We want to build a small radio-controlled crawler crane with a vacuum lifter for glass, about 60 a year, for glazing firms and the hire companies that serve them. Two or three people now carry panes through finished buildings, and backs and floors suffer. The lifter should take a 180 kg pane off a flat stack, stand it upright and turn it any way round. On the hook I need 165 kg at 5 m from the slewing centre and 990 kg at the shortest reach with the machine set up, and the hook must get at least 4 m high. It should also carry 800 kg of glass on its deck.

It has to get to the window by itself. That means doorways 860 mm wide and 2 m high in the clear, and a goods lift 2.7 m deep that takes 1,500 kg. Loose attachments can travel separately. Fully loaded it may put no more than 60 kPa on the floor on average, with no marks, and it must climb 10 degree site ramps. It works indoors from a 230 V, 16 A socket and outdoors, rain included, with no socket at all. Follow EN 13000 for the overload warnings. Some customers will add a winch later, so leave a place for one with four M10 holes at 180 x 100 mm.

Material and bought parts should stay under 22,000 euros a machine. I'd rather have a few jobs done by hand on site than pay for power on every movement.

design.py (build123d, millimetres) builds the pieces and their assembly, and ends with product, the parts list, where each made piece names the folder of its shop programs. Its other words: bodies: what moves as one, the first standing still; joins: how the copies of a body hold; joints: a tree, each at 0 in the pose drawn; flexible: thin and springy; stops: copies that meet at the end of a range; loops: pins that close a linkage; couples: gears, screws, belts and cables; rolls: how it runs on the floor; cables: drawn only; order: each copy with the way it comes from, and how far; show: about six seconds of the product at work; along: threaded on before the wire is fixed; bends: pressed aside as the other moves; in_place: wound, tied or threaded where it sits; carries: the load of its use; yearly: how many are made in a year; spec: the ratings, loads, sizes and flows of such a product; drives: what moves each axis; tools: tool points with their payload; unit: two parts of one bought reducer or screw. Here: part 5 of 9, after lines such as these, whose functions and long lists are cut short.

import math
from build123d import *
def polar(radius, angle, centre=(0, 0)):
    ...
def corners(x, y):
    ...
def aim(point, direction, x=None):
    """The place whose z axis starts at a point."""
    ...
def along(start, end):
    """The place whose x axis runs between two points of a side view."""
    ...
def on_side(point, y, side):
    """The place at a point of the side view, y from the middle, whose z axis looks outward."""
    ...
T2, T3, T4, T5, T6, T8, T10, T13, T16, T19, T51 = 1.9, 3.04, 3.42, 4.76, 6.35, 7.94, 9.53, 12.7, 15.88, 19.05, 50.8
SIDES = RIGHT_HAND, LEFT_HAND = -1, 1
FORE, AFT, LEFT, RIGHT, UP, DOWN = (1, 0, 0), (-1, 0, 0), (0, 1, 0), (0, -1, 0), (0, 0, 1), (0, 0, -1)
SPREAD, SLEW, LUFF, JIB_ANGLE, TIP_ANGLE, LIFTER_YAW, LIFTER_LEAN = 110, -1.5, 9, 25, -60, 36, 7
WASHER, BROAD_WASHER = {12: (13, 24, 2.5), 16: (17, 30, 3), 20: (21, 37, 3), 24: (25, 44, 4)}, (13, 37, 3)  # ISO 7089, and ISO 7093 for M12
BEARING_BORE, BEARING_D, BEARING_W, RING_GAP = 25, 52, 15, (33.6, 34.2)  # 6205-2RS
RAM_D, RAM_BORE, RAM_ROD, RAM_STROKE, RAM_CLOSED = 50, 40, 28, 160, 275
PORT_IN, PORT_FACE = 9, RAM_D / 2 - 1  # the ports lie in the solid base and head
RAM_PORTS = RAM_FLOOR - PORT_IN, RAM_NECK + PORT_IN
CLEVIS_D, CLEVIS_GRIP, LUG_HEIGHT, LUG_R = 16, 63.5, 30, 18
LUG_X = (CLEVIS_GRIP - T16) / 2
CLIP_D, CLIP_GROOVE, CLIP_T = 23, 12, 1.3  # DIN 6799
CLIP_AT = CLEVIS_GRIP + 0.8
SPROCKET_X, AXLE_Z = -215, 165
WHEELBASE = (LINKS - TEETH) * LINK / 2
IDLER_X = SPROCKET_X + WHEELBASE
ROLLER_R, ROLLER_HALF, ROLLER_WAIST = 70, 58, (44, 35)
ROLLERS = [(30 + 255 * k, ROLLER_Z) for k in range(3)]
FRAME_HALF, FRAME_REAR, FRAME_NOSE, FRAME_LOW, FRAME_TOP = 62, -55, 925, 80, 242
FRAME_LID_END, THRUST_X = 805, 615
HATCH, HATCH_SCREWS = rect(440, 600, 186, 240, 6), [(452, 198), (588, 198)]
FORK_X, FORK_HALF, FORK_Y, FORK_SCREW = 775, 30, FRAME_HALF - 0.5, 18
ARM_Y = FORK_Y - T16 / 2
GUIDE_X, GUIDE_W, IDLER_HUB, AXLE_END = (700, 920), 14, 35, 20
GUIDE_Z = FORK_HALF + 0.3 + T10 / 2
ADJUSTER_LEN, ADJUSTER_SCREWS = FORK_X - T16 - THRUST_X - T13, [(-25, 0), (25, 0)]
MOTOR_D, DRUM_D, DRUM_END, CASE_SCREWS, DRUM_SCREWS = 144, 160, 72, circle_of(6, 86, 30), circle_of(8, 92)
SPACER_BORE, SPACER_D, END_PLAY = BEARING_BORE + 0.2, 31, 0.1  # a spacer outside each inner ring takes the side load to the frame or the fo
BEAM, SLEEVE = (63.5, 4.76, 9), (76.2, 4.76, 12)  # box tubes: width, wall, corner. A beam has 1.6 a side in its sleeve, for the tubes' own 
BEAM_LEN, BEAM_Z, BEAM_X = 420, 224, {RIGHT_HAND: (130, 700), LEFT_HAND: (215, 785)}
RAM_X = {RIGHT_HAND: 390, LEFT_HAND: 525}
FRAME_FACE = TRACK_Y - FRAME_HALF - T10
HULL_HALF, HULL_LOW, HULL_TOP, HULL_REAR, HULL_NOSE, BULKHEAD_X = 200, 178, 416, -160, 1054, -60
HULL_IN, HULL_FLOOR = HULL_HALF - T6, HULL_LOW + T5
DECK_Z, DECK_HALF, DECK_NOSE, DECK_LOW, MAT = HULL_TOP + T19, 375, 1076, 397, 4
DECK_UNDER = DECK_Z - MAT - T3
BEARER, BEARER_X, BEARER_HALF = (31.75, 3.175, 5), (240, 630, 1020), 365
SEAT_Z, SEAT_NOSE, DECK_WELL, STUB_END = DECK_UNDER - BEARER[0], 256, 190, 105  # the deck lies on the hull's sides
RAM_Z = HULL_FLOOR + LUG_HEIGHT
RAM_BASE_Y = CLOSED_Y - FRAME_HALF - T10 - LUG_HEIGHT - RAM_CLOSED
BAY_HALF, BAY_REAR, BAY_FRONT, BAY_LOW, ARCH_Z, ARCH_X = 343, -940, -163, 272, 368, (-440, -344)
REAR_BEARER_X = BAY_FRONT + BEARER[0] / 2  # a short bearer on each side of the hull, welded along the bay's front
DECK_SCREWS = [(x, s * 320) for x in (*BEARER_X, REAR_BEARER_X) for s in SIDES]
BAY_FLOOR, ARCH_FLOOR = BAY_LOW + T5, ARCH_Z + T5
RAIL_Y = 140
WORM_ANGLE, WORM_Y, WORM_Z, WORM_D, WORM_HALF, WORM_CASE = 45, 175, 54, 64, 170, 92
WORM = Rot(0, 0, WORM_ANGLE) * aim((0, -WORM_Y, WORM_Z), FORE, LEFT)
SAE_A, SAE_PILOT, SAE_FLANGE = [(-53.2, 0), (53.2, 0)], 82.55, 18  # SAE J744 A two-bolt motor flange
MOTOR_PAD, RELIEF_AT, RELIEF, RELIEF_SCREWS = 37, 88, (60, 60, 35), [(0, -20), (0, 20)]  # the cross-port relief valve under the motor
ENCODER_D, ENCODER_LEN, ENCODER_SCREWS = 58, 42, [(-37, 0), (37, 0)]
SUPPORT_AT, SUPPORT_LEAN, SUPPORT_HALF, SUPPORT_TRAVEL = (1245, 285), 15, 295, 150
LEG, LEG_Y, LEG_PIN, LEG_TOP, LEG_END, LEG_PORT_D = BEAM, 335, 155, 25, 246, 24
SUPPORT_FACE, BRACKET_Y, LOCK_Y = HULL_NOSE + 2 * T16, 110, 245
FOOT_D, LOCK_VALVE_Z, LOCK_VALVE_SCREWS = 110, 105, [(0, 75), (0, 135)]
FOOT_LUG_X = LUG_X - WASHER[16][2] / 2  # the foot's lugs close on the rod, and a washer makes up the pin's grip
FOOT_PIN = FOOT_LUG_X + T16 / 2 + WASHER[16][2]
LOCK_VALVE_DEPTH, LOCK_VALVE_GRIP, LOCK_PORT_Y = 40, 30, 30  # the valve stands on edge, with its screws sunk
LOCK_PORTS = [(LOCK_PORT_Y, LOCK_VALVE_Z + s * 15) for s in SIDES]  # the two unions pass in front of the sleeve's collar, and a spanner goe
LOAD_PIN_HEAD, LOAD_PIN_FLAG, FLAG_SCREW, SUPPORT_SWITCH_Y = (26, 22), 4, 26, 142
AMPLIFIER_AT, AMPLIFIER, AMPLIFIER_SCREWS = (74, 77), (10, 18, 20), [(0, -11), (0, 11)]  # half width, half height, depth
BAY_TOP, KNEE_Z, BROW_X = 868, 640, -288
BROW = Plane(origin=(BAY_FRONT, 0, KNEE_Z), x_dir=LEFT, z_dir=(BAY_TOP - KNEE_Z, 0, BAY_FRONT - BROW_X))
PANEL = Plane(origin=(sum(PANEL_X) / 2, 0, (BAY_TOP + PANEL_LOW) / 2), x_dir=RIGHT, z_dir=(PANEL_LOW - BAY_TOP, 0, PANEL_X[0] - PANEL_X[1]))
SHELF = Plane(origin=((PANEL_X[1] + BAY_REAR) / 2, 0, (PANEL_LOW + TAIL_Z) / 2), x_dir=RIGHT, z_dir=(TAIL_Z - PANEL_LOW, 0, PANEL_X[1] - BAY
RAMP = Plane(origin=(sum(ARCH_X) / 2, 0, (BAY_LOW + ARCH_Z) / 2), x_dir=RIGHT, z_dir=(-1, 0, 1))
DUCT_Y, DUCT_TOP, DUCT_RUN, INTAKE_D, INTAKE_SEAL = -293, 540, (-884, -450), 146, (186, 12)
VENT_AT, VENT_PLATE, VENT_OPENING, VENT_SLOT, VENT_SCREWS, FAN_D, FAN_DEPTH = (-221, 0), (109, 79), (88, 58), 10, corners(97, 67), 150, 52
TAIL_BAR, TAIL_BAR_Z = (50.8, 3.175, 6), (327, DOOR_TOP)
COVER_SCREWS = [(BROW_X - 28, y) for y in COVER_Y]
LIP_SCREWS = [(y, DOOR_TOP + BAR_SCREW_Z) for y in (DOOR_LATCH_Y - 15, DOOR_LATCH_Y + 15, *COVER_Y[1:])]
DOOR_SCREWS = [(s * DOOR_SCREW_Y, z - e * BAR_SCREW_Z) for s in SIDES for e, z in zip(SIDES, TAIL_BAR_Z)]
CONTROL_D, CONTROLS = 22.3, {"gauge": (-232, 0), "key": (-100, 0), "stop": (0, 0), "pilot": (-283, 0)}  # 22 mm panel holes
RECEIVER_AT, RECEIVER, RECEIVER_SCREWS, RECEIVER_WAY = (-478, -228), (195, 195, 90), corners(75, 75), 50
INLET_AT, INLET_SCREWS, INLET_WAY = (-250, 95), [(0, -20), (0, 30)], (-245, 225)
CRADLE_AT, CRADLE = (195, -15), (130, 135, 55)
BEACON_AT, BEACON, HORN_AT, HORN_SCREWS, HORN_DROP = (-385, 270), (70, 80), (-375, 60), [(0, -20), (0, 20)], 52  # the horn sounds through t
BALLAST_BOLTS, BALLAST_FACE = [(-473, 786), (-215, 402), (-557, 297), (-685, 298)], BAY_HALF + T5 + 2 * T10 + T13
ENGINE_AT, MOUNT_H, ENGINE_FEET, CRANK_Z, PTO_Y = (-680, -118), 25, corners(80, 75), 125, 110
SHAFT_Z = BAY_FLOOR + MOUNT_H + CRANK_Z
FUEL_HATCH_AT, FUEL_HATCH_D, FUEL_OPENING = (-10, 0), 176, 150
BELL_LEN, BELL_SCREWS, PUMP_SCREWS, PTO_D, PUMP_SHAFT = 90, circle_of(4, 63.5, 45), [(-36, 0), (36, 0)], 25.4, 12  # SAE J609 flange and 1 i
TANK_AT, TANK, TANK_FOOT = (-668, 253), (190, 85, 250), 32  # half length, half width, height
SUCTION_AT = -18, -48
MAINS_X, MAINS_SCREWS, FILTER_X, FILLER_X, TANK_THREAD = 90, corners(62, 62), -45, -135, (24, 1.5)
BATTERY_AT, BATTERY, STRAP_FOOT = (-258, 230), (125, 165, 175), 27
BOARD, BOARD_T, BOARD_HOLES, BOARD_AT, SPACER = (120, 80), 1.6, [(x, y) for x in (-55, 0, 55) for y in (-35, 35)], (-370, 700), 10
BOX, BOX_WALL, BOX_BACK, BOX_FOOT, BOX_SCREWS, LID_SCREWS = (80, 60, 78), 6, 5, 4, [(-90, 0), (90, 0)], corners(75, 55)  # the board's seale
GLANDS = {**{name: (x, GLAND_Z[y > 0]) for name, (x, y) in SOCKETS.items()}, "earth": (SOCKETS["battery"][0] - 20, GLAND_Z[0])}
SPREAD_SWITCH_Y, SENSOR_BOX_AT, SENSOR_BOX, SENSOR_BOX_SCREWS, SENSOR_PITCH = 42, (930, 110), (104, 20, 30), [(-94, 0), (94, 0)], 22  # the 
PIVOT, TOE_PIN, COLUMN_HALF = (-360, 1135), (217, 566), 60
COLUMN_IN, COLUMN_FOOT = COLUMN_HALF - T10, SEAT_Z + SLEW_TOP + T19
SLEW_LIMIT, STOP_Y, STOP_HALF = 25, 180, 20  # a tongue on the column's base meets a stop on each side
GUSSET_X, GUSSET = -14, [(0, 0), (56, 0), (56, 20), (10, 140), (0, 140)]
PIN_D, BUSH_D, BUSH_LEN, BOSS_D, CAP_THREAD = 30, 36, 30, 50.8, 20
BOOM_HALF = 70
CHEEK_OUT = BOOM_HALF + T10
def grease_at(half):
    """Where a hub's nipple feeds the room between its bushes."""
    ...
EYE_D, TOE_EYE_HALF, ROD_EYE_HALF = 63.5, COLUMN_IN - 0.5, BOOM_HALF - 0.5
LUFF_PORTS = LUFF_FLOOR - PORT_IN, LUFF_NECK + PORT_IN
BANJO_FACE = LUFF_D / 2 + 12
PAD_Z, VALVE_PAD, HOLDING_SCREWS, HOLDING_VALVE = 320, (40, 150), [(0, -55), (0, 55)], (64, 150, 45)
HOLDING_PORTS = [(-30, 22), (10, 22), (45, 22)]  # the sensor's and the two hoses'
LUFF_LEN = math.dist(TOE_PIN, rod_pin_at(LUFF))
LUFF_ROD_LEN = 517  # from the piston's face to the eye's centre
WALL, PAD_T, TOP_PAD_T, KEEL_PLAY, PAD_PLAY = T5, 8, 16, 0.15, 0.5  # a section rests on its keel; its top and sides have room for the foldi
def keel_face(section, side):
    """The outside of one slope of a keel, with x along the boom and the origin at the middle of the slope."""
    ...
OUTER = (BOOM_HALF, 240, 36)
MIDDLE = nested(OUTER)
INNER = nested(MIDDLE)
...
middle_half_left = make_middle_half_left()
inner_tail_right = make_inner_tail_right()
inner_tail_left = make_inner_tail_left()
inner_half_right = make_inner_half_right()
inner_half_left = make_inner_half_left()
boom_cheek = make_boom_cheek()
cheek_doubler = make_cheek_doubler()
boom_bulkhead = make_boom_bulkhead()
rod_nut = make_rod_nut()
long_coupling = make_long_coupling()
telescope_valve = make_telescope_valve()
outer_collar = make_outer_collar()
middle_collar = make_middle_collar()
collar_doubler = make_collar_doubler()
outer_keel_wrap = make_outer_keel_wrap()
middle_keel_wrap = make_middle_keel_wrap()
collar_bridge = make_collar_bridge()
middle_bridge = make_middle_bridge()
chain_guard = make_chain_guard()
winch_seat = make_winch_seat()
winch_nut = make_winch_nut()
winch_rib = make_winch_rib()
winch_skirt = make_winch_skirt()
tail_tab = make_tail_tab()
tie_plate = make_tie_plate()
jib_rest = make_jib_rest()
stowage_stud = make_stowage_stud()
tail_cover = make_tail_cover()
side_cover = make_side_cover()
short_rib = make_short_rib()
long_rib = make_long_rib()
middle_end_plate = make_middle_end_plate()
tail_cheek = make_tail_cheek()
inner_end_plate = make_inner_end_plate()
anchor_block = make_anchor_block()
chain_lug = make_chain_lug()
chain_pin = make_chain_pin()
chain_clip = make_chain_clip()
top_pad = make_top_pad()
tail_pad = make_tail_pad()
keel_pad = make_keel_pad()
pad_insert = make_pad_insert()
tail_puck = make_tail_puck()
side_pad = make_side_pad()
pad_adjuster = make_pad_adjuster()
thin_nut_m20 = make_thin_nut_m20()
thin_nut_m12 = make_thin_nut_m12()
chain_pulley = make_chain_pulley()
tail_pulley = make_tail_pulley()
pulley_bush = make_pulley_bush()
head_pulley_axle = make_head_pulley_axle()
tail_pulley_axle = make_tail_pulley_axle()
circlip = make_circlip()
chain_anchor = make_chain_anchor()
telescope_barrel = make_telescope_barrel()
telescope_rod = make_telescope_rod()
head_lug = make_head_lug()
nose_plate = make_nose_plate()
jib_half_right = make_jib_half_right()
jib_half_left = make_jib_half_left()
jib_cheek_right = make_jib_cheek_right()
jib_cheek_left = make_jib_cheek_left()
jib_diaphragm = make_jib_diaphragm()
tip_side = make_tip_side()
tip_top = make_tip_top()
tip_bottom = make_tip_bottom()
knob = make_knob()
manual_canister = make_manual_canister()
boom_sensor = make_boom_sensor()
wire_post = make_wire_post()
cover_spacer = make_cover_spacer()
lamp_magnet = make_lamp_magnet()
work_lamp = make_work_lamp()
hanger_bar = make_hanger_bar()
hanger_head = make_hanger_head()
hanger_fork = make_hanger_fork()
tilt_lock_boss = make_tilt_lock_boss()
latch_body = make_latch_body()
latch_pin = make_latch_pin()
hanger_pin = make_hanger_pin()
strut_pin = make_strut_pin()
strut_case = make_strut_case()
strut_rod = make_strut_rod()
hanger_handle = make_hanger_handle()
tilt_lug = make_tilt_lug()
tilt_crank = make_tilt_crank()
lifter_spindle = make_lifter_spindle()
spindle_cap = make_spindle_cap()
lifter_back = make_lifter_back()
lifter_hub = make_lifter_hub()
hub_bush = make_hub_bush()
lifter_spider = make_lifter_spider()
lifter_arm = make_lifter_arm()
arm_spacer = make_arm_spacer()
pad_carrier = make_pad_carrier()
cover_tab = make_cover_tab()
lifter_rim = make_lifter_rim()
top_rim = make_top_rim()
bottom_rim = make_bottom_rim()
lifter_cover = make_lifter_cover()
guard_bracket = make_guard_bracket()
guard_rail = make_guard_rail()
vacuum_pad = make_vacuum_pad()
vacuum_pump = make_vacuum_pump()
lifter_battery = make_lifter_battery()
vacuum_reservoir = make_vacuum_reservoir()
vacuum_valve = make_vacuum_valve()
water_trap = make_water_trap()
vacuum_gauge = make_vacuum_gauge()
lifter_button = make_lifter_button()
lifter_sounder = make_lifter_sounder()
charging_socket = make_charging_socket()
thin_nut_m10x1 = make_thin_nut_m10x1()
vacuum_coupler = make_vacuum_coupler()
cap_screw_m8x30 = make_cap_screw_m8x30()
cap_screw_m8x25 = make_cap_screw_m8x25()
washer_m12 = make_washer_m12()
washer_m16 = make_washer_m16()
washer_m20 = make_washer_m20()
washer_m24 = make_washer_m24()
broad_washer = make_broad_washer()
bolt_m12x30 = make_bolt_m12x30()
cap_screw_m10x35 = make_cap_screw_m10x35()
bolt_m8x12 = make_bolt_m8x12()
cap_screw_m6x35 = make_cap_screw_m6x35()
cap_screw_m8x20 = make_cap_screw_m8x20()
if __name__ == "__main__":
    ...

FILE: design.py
    button_screw_m6x12 = make_button_screw_m6x12()
    cap_screw_m8x55 = make_cap_screw_m8x55()
    flat_screw_m6x20 = make_flat_screw_m6x20()
    lock_nut_m12 = make_lock_nut_m12()
    button_screw_m6x16 = make_button_screw_m6x16()
    cap_screw_m10x30 = make_cap_screw_m10x30()
    cap_screw_m8x16 = make_cap_screw_m8x16()
    button_screw_m6x8 = make_button_screw_m6x8()
    bolt_m10x20 = make_bolt_m10x20()
    bolt_m10x30 = make_bolt_m10x30()
    cap_screw_m10x65 = make_cap_screw_m10x65()
    lock_nut_m10 = make_lock_nut_m10()
    cap_screw_m12x70 = make_cap_screw_m12x70()
    button_screw_m3x6 = make_button_screw_m3x6()
    lock_nut_m6 = make_lock_nut_m6()
    lock_nut_m8 = make_lock_nut_m8()
    cap_screw_m8x180 = make_cap_screw_m8x180()
    bolt_m12x70 = make_bolt_m12x70()
    cap_screw_m8x45 = make_cap_screw_m8x45()
    cap_screw_m8x40 = make_cap_screw_m8x40()
    bolt_m16x70 = make_bolt_m16x70()
    button_screw_m3x10 = make_button_screw_m3x10()
    bolt_m12x25 = make_bolt_m12x25()
    button_screw_m6x6 = make_button_screw_m6x6()
    cap_screw_m6x12 = make_cap_screw_m6x12()
    cap_screw_m16x40 = make_cap_screw_m16x40()
    cap_screw_m12x35 = make_cap_screw_m12x35()
    lock_nut_m16 = make_lock_nut_m16()

    assembly = Compound(children=[
        *[ROD[k] * ram_rod for k in range(4)],  # Ram rod
        *[RAM[k] * ram_barrel for k in range(4)],  # Ram barrel

        *[TRACK[s] * on_side(ROLLERS[k], 0, 1) * roller for s in SIDES for k in range(3)],  # Roller
        *[TRACK[s] * on_side(ROLLERS[k], 0, 1) * roller_axle for s in SIDES for k in range(3)],  # Roller axle
        *[TRACK[s] * on_side(ROLLERS[k], ROLLER_HALF - BEARING_W, e) * bearing_outer_ring for s in SIDES for k in range(3) for e in SIDES],  # Bearing outer ring
        *[TRACK[s] * on_side(ROLLERS[k], ROLLER_HALF - BEARING_W, e) * bearing_inner_ring for s in SIDES for k in range(3) for e in SIDES],  # Bearing inner ring
        *[TRACK[s] * on_side(p, (ROLLER_HALF + FRAME_HALF - END_PLAY) / 2, e) * roller_spacer for s in SIDES for p in ROLLERS for e in SIDES],  # Roller spacer

        *[TRACK[s] * on_side((IDLER_X, AXLE_Z), 0, 1) * idler for s in SIDES],  # Idler
        *[TRACK[s] * on_side((IDLER_X, AXLE_Z), 0, 1) * idler_axle for s in SIDES],  # Idler axle
        *[TRACK[s] * on_side((IDLER_X, AXLE_Z), IDLER_HUB - BEARING_W, e) * bearing_outer_ring for s in SIDES for e in SIDES],  # Bearing outer ring
        *[TRACK[s] * on_side((IDLER_X, AXLE_Z), IDLER_HUB - BEARING_W, e) * bearing_inner_ring for s in SIDES for e in SIDES],  # Bearing inner ring
        *[TRACK[s] * on_side((IDLER_X, AXLE_Z), (IDLER_HUB + FORK_Y - T16 - END_PLAY) / 2, e) * idler_spacer for s in SIDES for e in SIDES],  # Idler spacer
        *[TRACK[s] * Pos(IDLER_X, e * ARM_Y, AXLE_Z) * fork_arm for s in SIDES for e in SIDES],  # Fork arm
        *[TRACK[s] * Pos(FORK_X - T16 / 2, 0, AXLE_Z) * fork_yoke for s in SIDES],  # Fork yoke
        *[TRACK[s] * aim((FORK_X - T16, y, AXLE_Z + z), AFT) * cap_screw_m8x30 for s in SIDES for y, z in corners(ARM_Y, FORK_SCREW)],  # Cap screw M8x30
        *[TRACK[s] * aim((THRUST_X + T13, 0, AXLE_Z), FORE, LEFT) * track_adjuster for s in SIDES],  # Track adjuster

        *[TRACK[s] * Pos(0, -s * (FRAME_HALF + T10 / 2), 0) * frame_inner_plate for s in SIDES],  # Frame inner plate
        *[TRACK[s] * Pos(0, -s * (FRAME_HALF + T10 * 1.5), 0) * drive_doubler for s in SIDES],  # Drive doubler
        *[TRACK[s] * Pos(THRUST_X + T13 / 2, 0, AXLE_Z) * thrust_plate for s in SIDES],  # Thrust plate
        *[TRACK[s] * Pos(FRAME_REAR + 5 + T6 / 2, 0, 0) * frame_end for s in SIDES],  # Frame end
        *[TRACK[s] * Pos(0, s * (FRAME_HALF + T6 / 2), 0) * frame_outer_plate for s in SIDES],  # Frame outer plate
        *[TRACK[s] * Pos(0, s * (FRAME_HALF + T6 / 2), 0) * idler_guard for s in SIDES],  # Idler guard
        *[TRACK[s] * Pos(0, y, AXLE_Z + z) * fork_guide for s in SIDES for y, z in corners(FRAME_HALF - GUIDE_W / 2, GUIDE_Z)],  # Fork guide
        *[TRACK[s] * Pos(0, 0, FRAME_TOP - T6 / 2) * frame_lid for s in SIDES],  # Frame lid
        *[TRACK[s] * track_skid for s in SIDES],  # Track skid
        *[BODY * Pos(x, s * (FRAME_FACE - BEAM_LEN / 2), BEAM_Z) * track_beam for s in SIDES for x in BEAM_X[s]],  # Track beam
        *[SPREAD_RAM[s] * aim((e * LUG_X, 0, RAM_CLOSED + SPREAD), DOWN, FORE) * ram_lug for s in SIDES for e in SIDES],  # Ram lug
        *[TRACK[s] * aim((THRUST_X, y, AXLE_Z + z), AFT) * cap_screw_m8x25 for s in SIDES for y, z in ADJUSTER_SCREWS],  # Cap screw M8x25
        *[TRACK[s] * on_side(p, FRAME_HALF + T6, s) * washer_m12 for s in SIDES for p in ROLLERS],  # Washer M12
        *[TRACK[s] * on_side(p, FRAME_HALF + t, e) * bolt_m12x30 for s in SIDES for e, t in ((s, T6 + WASHER[12][2]), (-s, T10)) for p in ROLLERS],  # Bolt M12x30
        *[TRACK[s] * on_side((SPROCKET_X, AXLE_Z), 0, s) * travel_drive_case for s in SIDES],  # Travel drive case
        *[TRACK[s] * on_side((SPROCKET_X, AXLE_Z), 0, s) * travel_drive_drum for s in SIDES],  # Travel drive drum
        *[TRACK[s] * on_side((SPROCKET_X + x, AXLE_Z + z), FRAME_HALF + 2 * T10, -s) * cap_screw_m10x35 for s in SIDES for x, z in CASE_SCREWS],  # Cap screw M10x35
        *[TRACK[s] * on_side((SPROCKET_X, AXLE_Z), 0, s) * sprocket for s in SIDES],  # Sprocket
        *[TRACK[s] * on_side((SPROCKET_X + x, AXLE_Z + z), T19 / 2, s) * cap_screw_m10x35 for s in SIDES for x, z in DRUM_SCREWS],  # Cap screw M10x35
        *[TRACK[s] * Pos(SPROCKET_X + WHEELBASE / 2, 0, AXLE_Z) * track for s in SIDES],  # Track
        *[TRACK[s] * Pos(0, s * (FRAME_HALF + T6 + T3 / 2), 0) * frame_hatch for s in SIDES],  # Frame hatch
        *[TRACK[s] * on_side(p, FRAME_HALF + T6 + T3, s) * bolt_m8x12 for s in SIDES for p in HATCH_SCREWS],  # Bolt M8x12

        *[JACK[s] * Pos(0, 0, RAM_CLOSED + LUG_HEIGHT) * support_foot for s in SIDES],  # Support foot
        *[JACK[s] * aim((e * FOOT_LUG_X, 0, RAM_CLOSED), DOWN, FORE) * foot_lug for s in SIDES for e in SIDES],  # Foot lug

        *[JACK[s] * support_leg for s in SIDES],  # Support leg
        *[JACK[s] * Pos(0, 0, -LEG_TOP - T5 / 2) * leg_cap for s in SIDES],  # Leg cap
        *[JACK[s] * Pos(s * (LEG[0] + T3) / 2, 0, 0) * leg_shield for s in SIDES],  # Leg shield
        *[SUPPORT * Rot(0, 0, 90 - 90 * s) * Pos(0, LEG_Y - LEG[0] / 2, 0) * support_beam for s in SIDES],  # Support beam
        *[LOAD_PIN[s] * load_pin for s in SIDES],  # Load pin
        *[LOAD_PIN[s] * Pos(FLAG_SCREW, 0, LOAD_PIN_FLAG) * button_screw_m6x8 for s in SIDES],  # Button screw M6x8
        *[AMPLIFIER_SEAT[s] * pin_amplifier for s in SIDES],  # Pin amplifier
        *[AMPLIFIER_SEAT[s] * aim((*p, -T3), DOWN) * button_screw_m3x10 for s in SIDES for p in AMPLIFIER_SCREWS],  # Button screw M3x10
        *[JACK[s] * aim((0, PORT_FACE, z), LEFT) * port_fitting for s in SIDES for z in RAM_PORTS],  # Port fitting
        *[JACK[s] * Pos(0, LEG[0] / 2, LOCK_VALVE_Z) * Rot(0, 90 + 90 * s, 0) * Pos(0, 0, -LOCK_VALVE_Z) * lock_valve for s in SIDES],  # Lock valve
        *[JACK[s] * aim((-s * 20, LEG[0] / 2 + y, z), (-s, 0, 0), LEFT) * port_fitting for s in SIDES for y, z in LOCK_PORTS],  # Port fitting
        *[JACK[s] * aim((x, LEG[0] / 2 + LOCK_VALVE_GRIP, z), LEFT) * cap_screw_m6x35 for s in SIDES for x, z in LOCK_VALVE_SCREWS],  # Cap screw M6x35
        *[JACK[s] * aim((s * FOOT_PIN, 0, RAM_CLOSED), (-s, 0, 0)) * washer_m16 for s in SIDES],  # Washer M16
        *[JACK[s] * aim((s * FOOT_PIN, 0, RAM_CLOSED), (s, 0, 0)) * clevis_pin for s in SIDES],  # Clevis pin
        *[JACK[s] * aim((s * (FOOT_PIN - CLIP_AT - CLIP_T), 0, RAM_CLOSED), (s, 0, 0), UP) * e_clip for s in SIDES],  # E-clip

        BODY * Pos(SUPPORT_FACE - T16 / 2, 0, 0) * support_base,  # Support base-1
        *[BODY * Pos(0, s * BRACKET_Y, 0) * support_bracket for s in SIDES],  # Support bracket
        SUPPORT * support_sleeve,  # Support sleeve-1
        *[SUPPORT * Pos(0, s * (SUPPORT_HALF - T13 / 2), 0) * support_collar for s in SIDES],  # Support collar
        *[SUPPORT_LOCK[s] * Pos(0, 0, -T8) * support_lock_boss for s in SIDES],  # Support lock boss

        *[SUPPORT_SWITCH[s] * spread_switch for s in SIDES],  # Spread switch

        SLEW_DRIVE * slew_housing,  # Slew housing-1
        SLEW_DRIVE * Rot(0, 0, SLEW) * slew_ring,  # Slew ring-1
        SLEW_DRIVE * WORM * slew_worm,  # Slew worm-1
        SLEW_DRIVE * WORM * Pos(0, 0, WORM_HALF) * slew_motor,  # Slew motor-1
        SLEW_DRIVE * WORM * Pos(0, 0, WORM_HALF) * slew_motor_shaft,  # Slew motor shaft-1
        *[SLEW_DRIVE * WORM * Pos(*p, WORM_HALF + SAE_FLANGE) * cap_screw_m12x35 for p in SAE_A],  # Cap screw M12x35
        RELIEF_SEAT * slew_relief_valve,  # Slew relief valve-1
        *[RELIEF_SEAT * Pos(*p, RELIEF[2]) * cap_screw_m8x45 for p in RELIEF_SCREWS],  # Cap screw M8x45
        ENCODER * slew_encoder,  # Slew encoder-1
        *[ENCODER * Pos(*p, 5) * cap_screw_m6x12 for p in ENCODER_SCREWS],  # Cap screw M6x12

        ENGINE * engine,  # Engine-1
        *[ENGINE * Pos(*p, -MOUNT_H) * engine_mount for p in ENGINE_FEET],  # Engine mount
        ENGINE * PTO * pump_coupling,  # Pump coupling-1
        ENGINE * PTO * bell_housing,  # Bell housing-1
        *[ENGINE * PTO * Pos(*p, 10) * cap_screw_m8x25 for p in BELL_SCREWS],  # Cap screw M8x25
        ENGINE * PTO * Pos(0, 0, BELL_LEN) * gear_pump,  # Gear pump-1
        *[ENGINE * PTO * Pos(*p, BELL_LEN + 10) * cap_screw_m8x20 for p in PUMP_SCREWS],  # Cap screw M8x20

        OIL_TANK * tank_half,  # Tank half-1
        OIL_TANK * Rot(0, 0, 180) * tank_half,  # Tank half-2
        *[OIL_TANK * Rot(0, 0, 90 - 90 * s) * tank_end for s in SIDES],  # Tank end
        OIL_TANK * Pos(0, 0, TANK[2] + T10 / 2) * tank_lid,  # Tank lid-1
        OIL_TANK * Pos(MAINS_X, 0, TANK[2] + T10) * mains_pump,  # Mains pump-1
        *[OIL_TANK * Pos(MAINS_X + x, y, TANK[2] + T10 + 10) * cap_screw_m8x20 for x, y in MAINS_SCREWS],  # Cap screw M8x20
        OIL_TANK * Pos(FILTER_X, 30, TANK[2] + T10) * return_filter,  # Return filter-1
        OIL_TANK * Pos(FILLER_X, 30, TANK[2] + T10) * filler_cap,  # Filler cap-1
        OIL_TANK * Pos(*SUCTION_AT, TANK[2] + T10) * suction_pipe,  # Suction pipe-1

        BODY * bay_cover,  # Bay cover-1
        BODY * SHELF.location * Pos(*CRADLE_AT, T2) * transmitter_cradle,  # Transmitter cradle-1
        VENT * bay_fan,  # Bay fan-1
        VENT * Pos(0, 0, 1.5 * T2) * vent_plate,  # Vent plate-1
        *[VENT * Pos(*p, 2 * T2) * button_screw_m6x12 for p in VENT_SCREWS],  # Button screw M6x12
        BODY * SHELF.location * Pos(*FUEL_HATCH_AT, -T8 / 2) * hatch_bar,  # Hatch bar-1
        BODY * SHELF.location * Pos(*FUEL_HATCH_AT, T2) * fuel_hatch,  # Fuel hatch-1
        BODY * SHELF.location * Pos(*FUEL_HATCH_AT, 2 * T2) * knob,  # Knob-1
        BODY * Pos(*RECEIVER_AT, BAY_TOP + T2) * receiver,  # Receiver-1
        *[BODY * aim((RECEIVER_AT[0] + x, RECEIVER_AT[1] + y, BAY_TOP), DOWN) * button_screw_m6x12 for x, y in RECEIVER_SCREWS],  # Button screw M6x12
        BODY * PANEL.location * Pos(*CONTROLS["stop"], T2) * stop_button,  # Stop button-1
        BODY * PANEL.location * Pos(*CONTROLS["key"], T2) * key_switch,  # Key switch-1
        BODY * PANEL.location * Pos(*CONTROLS["gauge"], T2) * hour_meter,  # Hour meter-1
        BODY * PANEL.location * Pos(*CONTROLS["pilot"], T2) * pilot_lamp,  # Pilot lamp-1
        *[BODY * PANEL.location * aim((*p, 0), DOWN) * panel_nut for p in CONTROLS.values()],  # Panel nut
        BODY * Pos(*BEACON_AT, BAY_TOP + T2) * load_beacon,  # Load beacon-1
        BODY * aim((*BEACON_AT, BAY_TOP), DOWN) * panel_nut,  # Panel nut-5
        BODY * Pos(*HORN_AT, BAY_TOP) * horn,  # Horn-1
        *[BODY * Pos(HORN_AT[0] + x, HORN_AT[1] + y, BAY_TOP + T2) * button_screw_m6x12 for x, y in HORN_SCREWS],  # Button screw M6x12

        LUFFER * Pos(0, 0, LUFF_LEN - LUFF_ROD_LEN) * luff_rod,  # Luff rod-1
        LUFFER * aim((EYE_D / 2, grease_at(ROD_EYE_HALF), LUFF_LEN), FORE) * grease_nipple,  # Grease nipple-1

        LUFFER * luff_barrel,  # Luff barrel-1
        LUFFER * aim((EYE_D / 2, grease_at(TOE_EYE_HALF), 0), FORE) * grease_nipple,  # Grease nipple-2
        *[LUFFER * aim((BANJO_FACE, 0, z), FORE, toward) * banjo_coupling for z, toward in zip(LUFF_PORTS, (UP, DOWN))],  # Banjo coupling
        LUFFER * VALVE_SEAT * holding_valve,  # Holding valve-1
        *[LUFFER * VALVE_SEAT * Pos(*p, HOLDING_VALVE[2]) * cap_screw_m8x55 for p in HOLDING_SCREWS],  # Cap screw M8x55
        LUFFER * VALVE_SEAT * aim((-HOLDING_VALVE[0] / 2, *HOLDING_PORTS[0]), AFT) * pressure_sensor,  # Pressure sensor-1
        *[LUFFER * VALVE_SEAT * aim((-HOLDING_VALVE[0] / 2, *p), AFT) * port_fitting for p in HOLDING_PORTS[1:]],  # Port fitting

        COLUMN * Pos(0, 0, COLUMN_FOOT - T19 / 2) * column_base,  # Column base-1
        COLUMN * column_back,  # Column back-1
        *[COLUMN * Pos(0, s * (COLUMN_HALF - T10 / 2), 0) * column_side for s in SIDES],  # Column side
        COLUMN * column_front,  # Column front-1
        PIVOT_BOSS * pivot_boss,  # Pivot boss-1
        *[COLUMN * Pos(GUSSET_X, s * COLUMN_HALF, COLUMN_FOOT) * Rot(0, 0, 90 - 90 * s) * column_gusset for s in SIDES],  # Column gusset
        *[COLUMN * Pos(0, s * (COLUMN_HALF + T51 / 2 + 5), 0) * weight_shelf for s in SIDES],  # Weight shelf
        *[COLUMN * on_side(PIVOT, ROD_EYE_HALF - BUSH_LEN, s) * bush for s in SIDES],  # Bush
        PIVOT_BOSS * aim((0, BOSS_D / 2, grease_at(ROD_EYE_HALF)), LEFT) * grease_nipple,  # Grease nipple-3

        BOOM * inner_half_right,  # Inner half right-1
        BOOM * inner_half_left,  # Inner half left-1
        BOOM * inner_tail_right,  # Inner tail right-1
        BOOM * inner_tail_left,  # Inner tail left-1
        BOOM * Pos(INNER_RUN[0] - T8 / 2, 0, 0) * inner_end_plate,  # Inner end plate-1
        *[place * chain_lug for place in CHAIN_LUGS],  # Chain lug
        *[place * chain_pin for place in CHAIN_PINS[:2]],  # Chain pin
        *[place * Pos(0, 0, CHAIN_HALF + 0.22) * Rot(0, 0, 180) * chain_clip for place in CHAIN_PINS[:2]],  # Chain clip
        *[BOOM * Pos(HEAD_PIN[0], s * (INNER[0] + T19 / 2), HEAD_PIN[1]) * head_lug for s in SIDES],  # Head lug
        HEAD * Pos(NOSE_X + T5 / 2, 0, 0) * nose_plate,  # Nose plate-1
        *[BOOM * top_pad_place(s) * top_pad for s in SIDES],  # Top pad
        *[BOOM * top_pad_place(s) * Pos(*p, TOP_PAD_T - SINK) * flat_screw_m6x20 for s in SIDES for p in TOP_SCREWS],  # Flat screw M6x20
        *[BOOM * on_side(PUCK_AT[INNER], INNER[0], s) * tail_puck for s in SIDES],  # Tail puck
        *[BOOM * keel_face(INNER, s).location * Pos(PUCK_AT[INNER][0], 0, 0) * tail_puck for s in SIDES],  # Tail puck

        BOOM * on_side(HEAD_PULLEY, 0, RIGHT_HAND) * head_pulley_axle,  # Head pulley axle-1
        BOOM * on_side(TAIL_PULLEY, 0, RIGHT_HAND) * tail_pulley_axle,  # Tail pulley axle-1
        BOOM * on_side(HEAD_PULLEY, 0, LEFT_HAND) * chain_pulley,  # Chain pulley-1
        BOOM * on_side(TAIL_PULLEY, 0, LEFT_HAND) * tail_pulley,  # Tail pulley-1
        *[BOOM * on_side(p, half - PULLEY_BUSH[1], s) * pulley_bush for p, half in ((HEAD_PULLEY, HEAD_HUB), (TAIL_PULLEY, TAIL_HUB)) for s in SIDES],  # Pulley bush
        *[BOOM * on_side(HEAD_PULLEY, MIDDLE[0] - WASHER[24][2], s) * washer_m24 for s in SIDES],  # Washer M24
        BOOM * on_side(HEAD_PULLEY, MIDDLE_OUT, RIGHT_HAND) * pin_cap,  # Pin cap-1
        BOOM * on_side(HEAD_PULLEY, MIDDLE_OUT + 5, RIGHT_HAND) * bolt_m10x20,  # Bolt M10x20-1
        BOOM * on_side(TAIL_PULLEY, AXLE_CLIP + 0.05, RIGHT_HAND) * circlip,  # Circlip-1

        *[KEEL_PADS[k] * keel_pad for k in range(4)],  # Keel pad
        *[KEEL_PADS[k] * Pos(x, 0, 0) * pad_insert for k in range(4) for x in KEEL_SCREWS],  # Pad insert

        BOOM * middle_half_right,  # Middle half right-1
        BOOM * middle_half_left,  # Middle half left-1
        BOOM * middle_tail_right,  # Middle tail right-1
        BOOM * middle_tail_left,  # Middle tail left-1
        BOOM * Pos(MIDDLE_FOOT + T13 / 2, 0, 0) * middle_end_plate,  # Middle end plate-1
        *[BOOM * Pos(0, s * (TAIL_HALF - T19 / 2), 0) * tail_cheek for s in SIDES],  # Tail cheek
        *[BOOM * Pos(0, s * (MIDDLE[0] + T5 / 2), 0) * middle_collar for s in SIDES],  # Middle collar
        *[BOOM * Pos(0, s * (MIDDLE_OUT - T8 / 2), 0) * collar_doubler for s in SIDES],  # Collar doubler
        BOOM * Pos(MIDDLE_BRIDGE_X, 0, 0) * middle_bridge,  # Middle bridge-1
        BOOM * Pos(MIDDLE_BRIDGE_X - (T13 + T3) / 2, 0, 0) * chain_guard,  # Chain guard-1
        *[BOOM * aim((MIDDLE_BRIDGE_X + T13 / 2, *p), FORE) * bolt_m10x30 for p in BRIDGE_BOLTS],  # Bolt M10x30
        *[BOOM * aim((MIDDLE_BRIDGE_X - T13 / 2 - T3, *p), AFT) * lock_nut_m10 for p in BRIDGE_BOLTS],  # Lock nut M10
        BOOM * on_side(WIRE_POST, MIDDLE_OUT, LEFT_HAND) * wire_post,  # Wire post-1
        BOOM * middle_keel_wrap,  # Middle keel wrap-1
        *[BOOM * tail_pad_place(s) * tail_pad for s in SIDES],  # Tail pad
        *[BOOM * tail_pad_place(s) * Pos(*p, TOP_PAD_T - SINK) * flat_screw_m6x20 for s in SIDES for p in TAIL_SCREWS],  # Flat screw M6x20
        *[BOOM * on_side(PUCK_AT[MIDDLE], MIDDLE[0], s) * tail_puck for s in SIDES],  # Tail puck
        *[BOOM * keel_face(MIDDLE, s).location * Pos(PUCK_AT[MIDDLE][0], 0, 0) * tail_puck for s in SIDES],  # Tail puck
        *[pad * Pos(x, 0, WALL + WRAP_FACE) * button_screw_m6x16 for pad in KEEL_PADS[:2] for x in KEEL_SCREWS],  # Button screw M6x16
        *[tip * side_pad for tip in PAD_TIPS[:2]],  # Side pad
        *[tip * pad_adjuster for tip in PAD_TIPS[:2]],  # Pad adjuster
        *[BOOM * on_side(p, MIDDLE_OUT, s) * washer_m20 for s in SIDES for p in MIDDLE_PADS],  # Washer M20
        *[BOOM * on_side(p, MIDDLE_OUT + WASHER[20][2], s) * thin_nut_m20 for s in SIDES for p in MIDDLE_PADS],  # Thin nut M20
        *[pad * Pos(KEEL_GREASE, 0, WALL + WRAP_FACE) * grease_nipple for pad in KEEL_PADS[:2]],  # Grease nipple
        BOOM * TELESCOPE * telescope_barrel,  # Telescope barrel-1
        BOOM * TELESCOPE * telescope_rod,  # Telescope rod-1
        *[BOOM * TELESCOPE * aim((*p, -16), DOWN) * cap_screw_m10x30 for p in TELE_SCREWS],  # Cap screw M10x30

        BOOM * aim((BRIDGE_X + T13 / 2 + CHAIN_TAKE_UP, 0, HEAD_PULLEY[1] + CHAIN_R), FORE, LEFT) * chain_anchor,  # Chain anchor-1
        BOOM * aim((BRIDGE_X + T13 / 2, 0, HEAD_PULLEY[1] + CHAIN_R), FORE) * thin_nut_m12,  # Thin nut M12-1

        BOOM * outer_half_right,  # Outer half right-1
        BOOM * outer_half_left,  # Outer half left-1
        BOOM * outer_tail_right,  # Outer tail right-1
        BOOM * outer_tail_left,  # Outer tail left-1
        *[BOOM * Pos(0, s * (BOOM_HALF + T10 / 2), 0) * boom_cheek for s in SIDES],  # Boom cheek
        *[BOOM * Pos(0, s * (CHEEK_OUT + T5 / 2), 0) * cheek_doubler for s in SIDES],  # Cheek doubler
        BOOM * Pos(BULKHEAD_FACE - T19 / 2, 0, 0) * boom_bulkhead,  # Boom bulkhead-1
        *[BOOM * Pos(0, s * (BOOM_HALF + T10 / 2), 0) * outer_collar for s in SIDES],  # Outer collar
        BOOM * outer_keel_wrap,  # Outer keel wrap-1
        BOOM * Pos(BRIDGE_X, 0, 0) * collar_bridge,  # Collar bridge-1
        *[BOOM * Pos(x, 0, 0) * winch_rib for x in WINCH_RIBS],  # Winch rib
        BOOM * Pos(0, 0, WINCH_LOW - T6 / 2) * winch_seat,  # Winch seat-1
        *[BOOM * Pos(*p, WINCH_LOW) * winch_nut for p in WINCH_BOLTS],  # Winch nut
        *[BOOM * Pos(0, s * (WINCH_HALF + T5 / 2), 0) * winch_skirt for s in SIDES],  # Winch skirt
        BOOM * Pos(0, TAIL_TAB_Y, 0) * tail_tab,  # Tail tab-1
        BOOM * Pos(TIE_PLATE_X, 0, 0) * tie_plate,  # Tie plate-1
        *[BOOM * Pos(0, s * (REST_Y + T6 / 2), 0) * jib_rest for s in SIDES],  # Jib rest
        *[BOOM * on_side(p, y, RIGHT_HAND) * stowage_stud for p, y in zip(STOWAGE, (CHEEK_OUT, BOOM_HALF))],  # Stowage stud
        *[BOOM * Pos(0, s * (BOOM_HALF + T3 / 2), 0) * short_rib for s in SIDES],  # Short rib
        *[BOOM * Pos(0, s * (BOOM_HALF + T3 / 2), 0) * long_rib for s in SIDES],  # Long rib
        *[BOOM * Pos(0, s * (BOOM_HALF + T2 / 2), 0) * side_cover for s in SIDES],  # Side cover
        *[BOOM * on_side(p, COVER_FACE, s) * button_screw_m6x6 for s in SIDES for p in SIDE_COVER_SCREWS],  # Button screw M6x6
        BOOM * manual_canister,  # Manual canister-1
        BOOM * boom_sensor,  # Boom sensor-1
        *[BOOM * on_side(p, COVER_FACE + LUG_T, s) * button_screw_m6x12 for s in SIDES for p in CANISTER_SCREWS],  # Button screw M6x12
        *[pad * Pos(x, 0, WALL + WRAP_FACE) * button_screw_m6x16 for pad in KEEL_PADS[2:] for x in KEEL_SCREWS],  # Button screw M6x16
        *[tip * side_pad for tip in PAD_TIPS[2:]],  # Side pad
        *[tip * pad_adjuster for tip in PAD_TIPS[2:]],  # Pad adjuster
        *[BOOM * on_side(p, CHEEK_OUT, s) * washer_m20 for s in SIDES for p in OUTER_PADS],  # Washer M20
        *[BOOM * on_side(p, CHEEK_OUT + WASHER[20][2], s) * thin_nut_m20 for s in SIDES for p in OUTER_PADS],  # Thin nut M20
        *[pad * Pos(KEEL_GREASE, 0, WALL + WRAP_FACE) * grease_nipple for pad in KEEL_PADS[2:]],  # Grease nipple
        ANCHOR_BLOCK * anchor_block,  # Anchor block-1
        CHAIN_PINS[2] * chain_pin,  # Chain pin-3
        CHAIN_PINS[2] * Pos(0, 0, CHAIN_HALF + 0.22) * Rot(0, 0, 180) * chain_clip,  # Chain clip-3
        *[BOOM * Pos(ANCHOR_BLOCK_X + x, y, OUTER[1]) * cap_screw_m8x16 for x, y in BLOCK_SCREWS],  # Cap screw M8x16
        BOOM * aim((BRIDGE_X - T13 / 2, 0, HEAD_PULLEY[1] + CHAIN_R), AFT) * lock_nut_m12,  # Lock nut M12-1
        BOOM * aim((BULKHEAD_FACE - ROD_NECK[1], 0, TELE_Z), AFT) * rod_nut,  # Rod nut-1
        *[BOOM * aim((ROD_PORT_X, s * ROD_PORT_Y, ROD_PORT_Z), DOWN) * long_coupling for s in SIDES],  # Long coupling
        TELE_VALVE_SEAT * telescope_valve,  # Telescope valve-1
        *[TELE_VALVE_SEAT * Pos(*p, TELE_VALVE[2]) * cap_screw_m6x35 for p in TELE_VALVE_SCREWS],  # Cap screw M6x35
        BOOM * tail_cover,  # Tail cover-1
        *[BOOM * Pos(*p, OUTER[1] + T2) * button_screw_m6x8 for p in TAIL_COVER_SCREWS],  # Button screw M6x8
        *[BOOM * aim((TAIL_COVER_X + COVER_SPACER, *p), AFT) * cover_spacer for p in TAIL_COVER_LOW],  # Cover spacer
        *[BOOM * aim((TAIL_COVER_X - T2, *p), AFT) * button_screw_m6x8 for p in TAIL_COVER_LOW],  # Button screw M6x8
        *[BOOM * on_side(p, y + STUD_LEN, RIGHT_HAND) * knob for p, y in zip(STOWAGE, (CHEEK_OUT, BOOM_HALF))],  # Knob

        LAMP * lamp_magnet,  # Lamp magnet-1
        LAMP * work_lamp,  # Work lamp-1
        LAMP * aim((0, 0, MAGNET_SEAT), DOWN) * cap_screw_m8x25,  # Cap screw M8x25-9

        *[JIBS[k] * jib_half_right for k in range(2)],  # Jib half right
        *[JIBS[k] * jib_half_left for k in range(2)],  # Jib half left
        *[JIBS[k] * Pos(JIB_RUN[0] - T6 / 2, 0, 0) * jib_diaphragm for k in range(2)],  # Jib diaphragm
        *[JIBS[k] * jib_cheek_right for k in range(2)],  # Jib cheek right
        *[JIBS[k] * jib_cheek_left for k in range(2)],  # Jib cheek left
        *[JIBS[k] * Pos(JIB_LEN, s * (JIB[0] + T19 / 2), 0) * head_lug for k in range(2) for s in SIDES],  # Head lug
        *[JIBS[k] * Pos(JIB_LEN + NOSE_X + T5 / 2, 0, 0) * nose_plate for k in range(2)],  # Nose plate

        TIP * Pos(0, -FORK_IN - T6 / 2, 0) * tip_side,  # Tip side-1
        TIP * along(*TIP_TOP) * tip_top,  # Tip top-1
        TIP * along(*TIP_BOTTOM) * tip_bottom,  # Tip bottom-1
        TIP * Pos(0, FORK_IN + T6 / 2, 0) * tip_side,  # Tip side-2

        CASE * lifter_spindle,  # Lifter spindle-1
        *[LIFTER * Pos(0, s * (LUG_OUT - T10 / 2), 0) * tilt_lug for s in SIDES],  # Tilt lug
        LIFTER * Pos(0, CRANK_IN + T13 / 2, 0) * tilt_crank,  # Tilt crank-1
        LIFTER * on_side(STRUT_HEAD_AT, 0, LEFT_HAND) * strut_pin,  # Strut pin-1

        CASE * Pos(0, 0, CASE_BACK + T3 / 2) * lifter_back,  # Lifter back-1
        CASE * Pos(0, 0, HUB_END - HUB_HALF) * lifter_hub,  # Lifter hub-1
        CASE * Pos(0, 0, ARM_BACK - T6 / 2) * lifter_spider,  # Lifter spider-1
        CASE * top_rim,  # Top rim-1
        *[CASE * Rot(0, 0, a) * lifter_rim for a in (90, 270)],  # Lifter rim
        CASE * Rot(0, 0, 180) * bottom_rim,  # Bottom rim-1
        *[CASE * Rot(0, 0, a) * Pos(0, 0, CASE_FRONT - ARM[0] / 2) * lifter_arm for a in ARM_ANGLES],  # Lifter arm
        *[CASE * Rot(0, 0, a) * Pos(TAB_R, y, CASE_FRONT - T6 / 2) * cover_tab for a, y in COVER_TABS],  # Cover tab
        *[CASE * Rot(0, 0, a) * Pos(GUARD_FLATS / 2, 0, 0) * guard_bracket for a in ARM_ANGLES],  # Guard bracket
        *[CASE * Rot(0, 0, a) * Pos(0, 0, GUARD_X) * guard_rail for a in (0, 180)],  # Guard rail
        *[CASE * aim((0, 0, HUB_END - HUB_HALF + s * (HUB_HALF - HUB_BUSH_LEN)), (0, 0, s)) * hub_bush for s in SIDES],  # Hub bush
        CASE * unit_place("pump") * vacuum_pump,  # Vacuum pump-1
        CASE * unit_place("battery") * lifter_battery,  # Lifter battery-1
        *[CASE * unit_place(f"{HAND[s]} reservoir") * vacuum_reservoir for s in SIDES],  # Vacuum reservoir
        *[CASE * unit_place(f"{HAND[s]} valve") * vacuum_valve for s in SIDES],  # Vacuum valve
        *[CASE * aim((*p, CASE_BACK), DOWN) * button_screw_m6x12 for name in UNITS for p in unit_screws(name)],  # Button screw M6x12
        *[CASE * aim((s * TRAP_X, T3 - CASE_FLATS / 2, TRAP_Z), LEFT) * water_trap for s in SIDES],  # Water trap
        *[CASE * aim((s * TRAP_X, -CASE_FLATS / 2, TRAP_Z), RIGHT) * panel_nut for s in SIDES],  # Panel nut
        *[CASE * aim((*p, CASE_BACK), DOWN) * vacuum_gauge for p in GAUGES],  # Vacuum gauge
        *[CASE * Pos(*p, CASE_BACK + T3) * thin_nut_m10x1 for p in GAUGES],  # Thin nut M10x1
        CASE * aim((*SOUNDER_AT, CASE_BACK), DOWN) * lifter_sounder,  # Lifter sounder-1
        CASE * aim((*CHARGER_AT, CASE_BACK), DOWN) * charging_socket,  # Charging socket-1
        *[CASE * Pos(*p, CASE_BACK + T3) * panel_nut for p in (SOUNDER_AT, CHARGER_AT)],  # Panel nut
        *[CASE * aim((BUTTONS_AT[0] + 40 * k, BUTTONS_AT[1], CASE_BACK), DOWN) * lifter_button for k in (-1, 0, 1)],  # Lifter button
        *[CASE * Pos(BUTTONS_AT[0] + 40 * k, BUTTONS_AT[1], CASE_BACK + T3) * panel_nut for k in (-1, 0, 1)],  # Panel nut
        *[CASE * coupler_place(a) * vacuum_coupler for a in ARM_ANGLES],  # Vacuum coupler
        *[CASE * coupler_place(a) * aim((0, 0, -T3), DOWN) * thin_nut_m10x1 for a in ARM_ANGLES],  # Thin nut M10x1
        CASE * Pos(0, 0, HUB_END + 0.2) * spindle_cap,  # Spindle cap-1
        CASE * Pos(0, 0, HUB_END + 5.2) * bolt_m10x20,  # Bolt M10x20-2
        CASE * TURN_LOCK * plunger_body,  # Plunger body-1
        CASE * TURN_LOCK * plunger_pin,  # Plunger pin-1
        *[CASE * Pos(*p, CASE_FRONT) * rivet_nut for p in ARM_SCREWS],  # Rivet nut
        CASE * Pos(0, 0, CASE_FRONT + T2 / 2) * lifter_cover,  # Lifter cover-1
        *[CASE * Pos(*p, CASE_FRONT + T2) * button_screw_m6x16 for p in ARM_SCREWS],  # Button screw M6x16
        *[CASE * Pos(*p, CASE_FRONT + T2) * button_screw_m6x8 for p in TAB_SCREWS],  # Button screw M6x8

        *[CASE * Rot(0, 0, a) * Pos(PAD_R, 0, CASE_FRONT - ARM[0] / 2) * arm_spacer for a in ARM_ANGLES],  # Arm spacer
        *[CASE * Rot(0, 0, a) * Pos(PAD_R, 0, CASE_FRONT) * pad_carrier for a in ARM_ANGLES],  # Pad carrier
        *[CASE * Rot(0, 0, a) * on_side(CARRIER_KNOB, ARM[0] / 2 + 0.2 + T5, LEFT_HAND) * knob for a in ARM_ANGLES],  # Knob
        *[CASE * Pos(*polar(PAD_R, a), CASE_FRONT + T5) * vacuum_pad for a in ARM_ANGLES],  # Vacuum pad
        *[CASE * aim((*polar(PAD_R, a), ARM_BACK), DOWN) * lock_nut_m12 for a in ARM_ANGLES],  # Lock nut M12

        LIFTER * Pos(0, T6 / 2 - HANGER_OUT, 0) * hanger_fork,  # Hanger fork-1
        LIFTER * TILT_LOCK * Pos(0, 0, -T10) * tilt_lock_boss,  # Tilt lock boss-1

        LIFTER * Pos(HANGER_X, 0, 0) * hanger_bar,  # Hanger bar-1
        LIFTER * Pos(HANGER_X - HANGER[0] / 2, 0, 0) * hanger_handle,  # Hanger handle-1
        LIFTER * on_side(STRUT_FOOT, 0, LEFT_HAND) * hanger_pin,  # Hanger pin-1
        *[LIFTER * Pos(0, s * (HANGER_OUT - T6 / 2), 0) * hanger_head for s in SIDES],  # Hanger head
        LIFTER * Pos(0, HANGER_OUT - T6 / 2, 0) * hanger_fork,  # Hanger fork-2
        *[LIFTER * on_side((HANGER_X, z), HANGER_OUT, RIGHT_HAND) * cap_screw_m10x65 for z in HANGER_BOLTS],  # Cap screw M10x65
        *[LIFTER * on_side((HANGER_X, z), HANGER_OUT, LEFT_HAND) * lock_nut_m10 for z in HANGER_BOLTS],  # Lock nut M10
        LIFTER * on_side(TILT_AT, HANGER_OUT, RIGHT_HAND) * cap_screw_m12x70,  # Cap screw M12x70-1
        LIFTER * on_side(TILT_AT, HANGER_OUT, LEFT_HAND) * lock_nut_m12,  # Lock nut M12-6
        LIFTER * TILT_LOCK * latch_body,  # Latch body-1
        LIFTER * TILT_LOCK * latch_pin,  # Latch pin-1
        STRUT * strut_case,  # Strut case-1
        STRUT * strut_rod,  # Strut rod-1
        *[LIFTER * on_side(p, STRUT_CLIP, LEFT_HAND) * Rot(0, 0, 180) * e_clip for p in (STRUT_FOOT, STRUT_HEAD_AT)],  # E-clip

        BODY * Pos(0, 0, HULL_LOW + T5 / 2) * hull_floor,  # Hull floor-1
        *[BODY * Pos(RAM_X[s] + e * LUG_X, s * RAM_BASE_Y, RAM_Z) * ram_lug for s in SIDES for e in SIDES],  # Ram lug
        *[BODY * Pos(RAM_X[s] + e * (CLEVIS_GRIP + T8) / 2, 0, HULL_FLOOR) * Rot(0, 0, 90 - 90 * s) * ram_rib for s in SIDES for e in SIDES],  # Ram rib
        *[BODY * Pos(0, s * (HULL_HALF - T6 / 2), 0) * hull_side for s in SIDES],  # Hull side
        BODY * Pos(HULL_NOSE + T16 / 2, 0, 0) * hull_nose,  # Hull nose-1
        BODY * Pos(BULKHEAD_X + T8 / 2, 0, 0) * hull_bulkhead,  # Hull bulkhead-1
        *[BODY * Pos(x, 0, BEAM_Z) * Rot(0, 0, 90 + 90 * s) * track_sleeve for s in SIDES for x in BEAM_X[s]],  # Track sleeve
        *[BODY * Pos(0, s * RAIL_Y, 0) * tail_rail for s in SIDES],  # Tail rail
        BODY * Pos(0, 0, SEAT_Z - T19 / 2) * slew_seat,  # Slew seat-1
        *[BODY * Rot(0, 0, s * SLEW_LIMIT) * Pos(-s * STOP_HALF, STOP_Y, SEAT_Z) * Rot(0, 0, 90 + 90 * s) * slew_stop for s in SIDES],  # Slew stop
        *[BODY * Pos(BEARER_X[0], 0, DECK_UNDER - BEARER[0] / 2) * Rot(0, 0, 90 + 90 * s) * bearer_stub for s in SIDES],  # Bearer stub
        *[BODY * Pos(REAR_BEARER_X, 0, DECK_UNDER - BEARER[0] / 2) * Rot(0, 0, 90 + 90 * s) * rear_bearer for s in SIDES],  # Rear bearer
        *[BODY * Pos(x, 0, DECK_UNDER - BEARER[0] / 2) * deck_bearer for x in BEARER_X[1:]],  # Deck bearer
        BODY * bay_floor,  # Bay floor-1
        BODY * Pos(*BATTERY_AT, ARCH_FLOOR + T10 / 2) * battery_tray,  # Battery tray-1
        *[BODY * Pos(0, s * (BAY_HALF + T5 / 2), 0) * bay_side for s in SIDES],  # Bay side
        BODY * bay_front,  # Bay front-1
        *[BODY * Pos(BAY_REAR + TAIL_BAR[0] / 2, 0, z) * tail_bar for z in TAIL_BAR_Z],  # Tail bar
        BODY * Pos(BAY_REAR - T2 / 2, 0, 0) * door_frame,  # Door frame-1
        *[BODY * on_side(p, BAY_HALF, s) * ballast_peg for s in SIDES for p in BALLAST_BOLTS],  # Ballast peg
        BODY * intake_duct,  # Intake duct-1
        *[BODY * Pos(x + s * T2 / 2, 0, 0) * duct_end for s, x in zip(SIDES, DUCT_RUN)],  # Duct end
        BODY * aim((ENGINE_AT[0], DUCT_Y, SHAFT_Z), LEFT) * intake_seal,  # Intake seal-1
        BODY * heat_shield,  # Heat shield-1
        *[BODY * Pos(BEAM_X[s][1], -s * SPREAD_SWITCH_Y, BEAM_Z + SLEEVE[0] / 2) * spread_switch for s in SIDES],  # Spread switch
        BODY * Pos(*SENSOR_BOX_AT, HULL_FLOOR) * sensor_box,  # Sensor box-1
        *[BODY * Pos(SENSOR_BOX_AT[0] + x, SENSOR_BOX_AT[1] + y, HULL_FLOOR + BOX_FOOT) * button_screw_m6x8 for x, y in SENSOR_BOX_SCREWS],  # Button screw M6x8
        *[SPREAD_RAM[s] * aim((0, PORT_FACE, z), LEFT) * port_fitting for s in SIDES for z in RAM_PORTS],  # Port fitting
        *[BODY * aim((RAM_X[s] + s * CLEVIS_GRIP / 2, s * RAM_BASE_Y, RAM_Z), (s, 0, 0)) * clevis_pin for s in SIDES],  # Clevis pin
        *[BODY * aim((RAM_X[s] + s * (CLEVIS_GRIP / 2 - CLIP_AT - CLIP_T), s * RAM_BASE_Y, RAM_Z), (s, 0, 0), DOWN) * e_clip for s in SIDES],  # E-clip
        *[BODY * aim((RAM_X[s] + CLEVIS_GRIP / 2, s * (FRAME_FACE - LUG_HEIGHT), RAM_Z), FORE) * clevis_pin for s in SIDES],  # Clevis pin
        *[BODY * aim((RAM_X[s] + CLEVIS_GRIP / 2 - CLIP_AT - CLIP_T, s * (FRAME_FACE - LUG_HEIGHT), RAM_Z), FORE, DOWN) * e_clip for s in SIDES],  # E-clip
        BODY * RAMP.location * edge_trim,  # Edge trim-1
        *[BODY * Pos(*p, DECK_UNDER) * rivet_nut for p in DECK_SCREWS],  # Rivet nut
        *[BODY * Pos(*p, BAY_TOP) * rivet_nut for p in COVER_SCREWS],  # Rivet nut
        *[BODY * aim((BAY_REAR, *p), AFT) * rivet_nut for p in LIP_SCREWS + DOOR_SCREWS],  # Rivet nut
        BODY * deck,  # Deck-1
        *[BODY * Pos(*p, DECK_UNDER + T3) * button_screw_m6x16 for p in DECK_SCREWS],  # Button screw M6x16
        BODY * Pos(0, 0, DECK_Z - MAT) * deck_mat,  # Deck mat-1
        *[BODY * Pos(0, s * (BAY_HALF + T5 + T10 * k), 0) * ballast_plate for k in (0.5, 1.5) for s in SIDES],  # Ballast plate
        *[BODY * Pos(0, s * (BALLAST_FACE - T13 / 2), 0) * ballast_face_plate for s in SIDES],  # Ballast face plate
        *[BODY * on_side(p, BALLAST_FACE, s) * broad_washer for s in SIDES for p in BALLAST_BOLTS],  # Broad washer
        *[BODY * on_side(p, BALLAST_FACE + BROAD_WASHER[2], s) * bolt_m12x25 for s in SIDES for p in BALLAST_BOLTS],  # Bolt M12x25
        BODY * BOX_SEAT * relay_case,  # Relay case-1
        *[BODY * BOX_SEAT * aim((x, -BOX[1], z), RIGHT, UP) * cable_gland for x, z in GLANDS.values()],  # Cable gland
        *[BODY * BOARD_SEAT * Pos(*p, 0) * board_spacer for p in BOARD_HOLES],  # Board spacer
        BODY * BOARD_SEAT * Pos(0, 0, SPACER) * relay_board,  # Relay board-1
        *[BODY * BOARD_SEAT * Pos(*p, SPACER + BOARD_T) * button_screw_m3x6 for p in BOARD_HOLES],  # Button screw M3x6
        BODY * BOX_SEAT * Pos(0, 0, BOX[2]) * relay_case_lid,  # Relay case lid-1
        *[BODY * BOX_SEAT * Pos(*p, BOX[2] + BOX_FOOT) * button_screw_m3x10 for p in LID_SCREWS],  # Button screw M3x10
        BODY * CHARGER_SEAT * battery_charger,  # Battery charger-1
        *[BODY * seat * Pos(*p, BOX_FOOT) * button_screw_m6x8 for seat in (BOX_SEAT, CHARGER_SEAT) for p in BOX_SCREWS],  # Button screw M6x8
        BODY * BROW.location * Pos(*INLET_AT, 0) * mains_inlet,  # Mains inlet-1
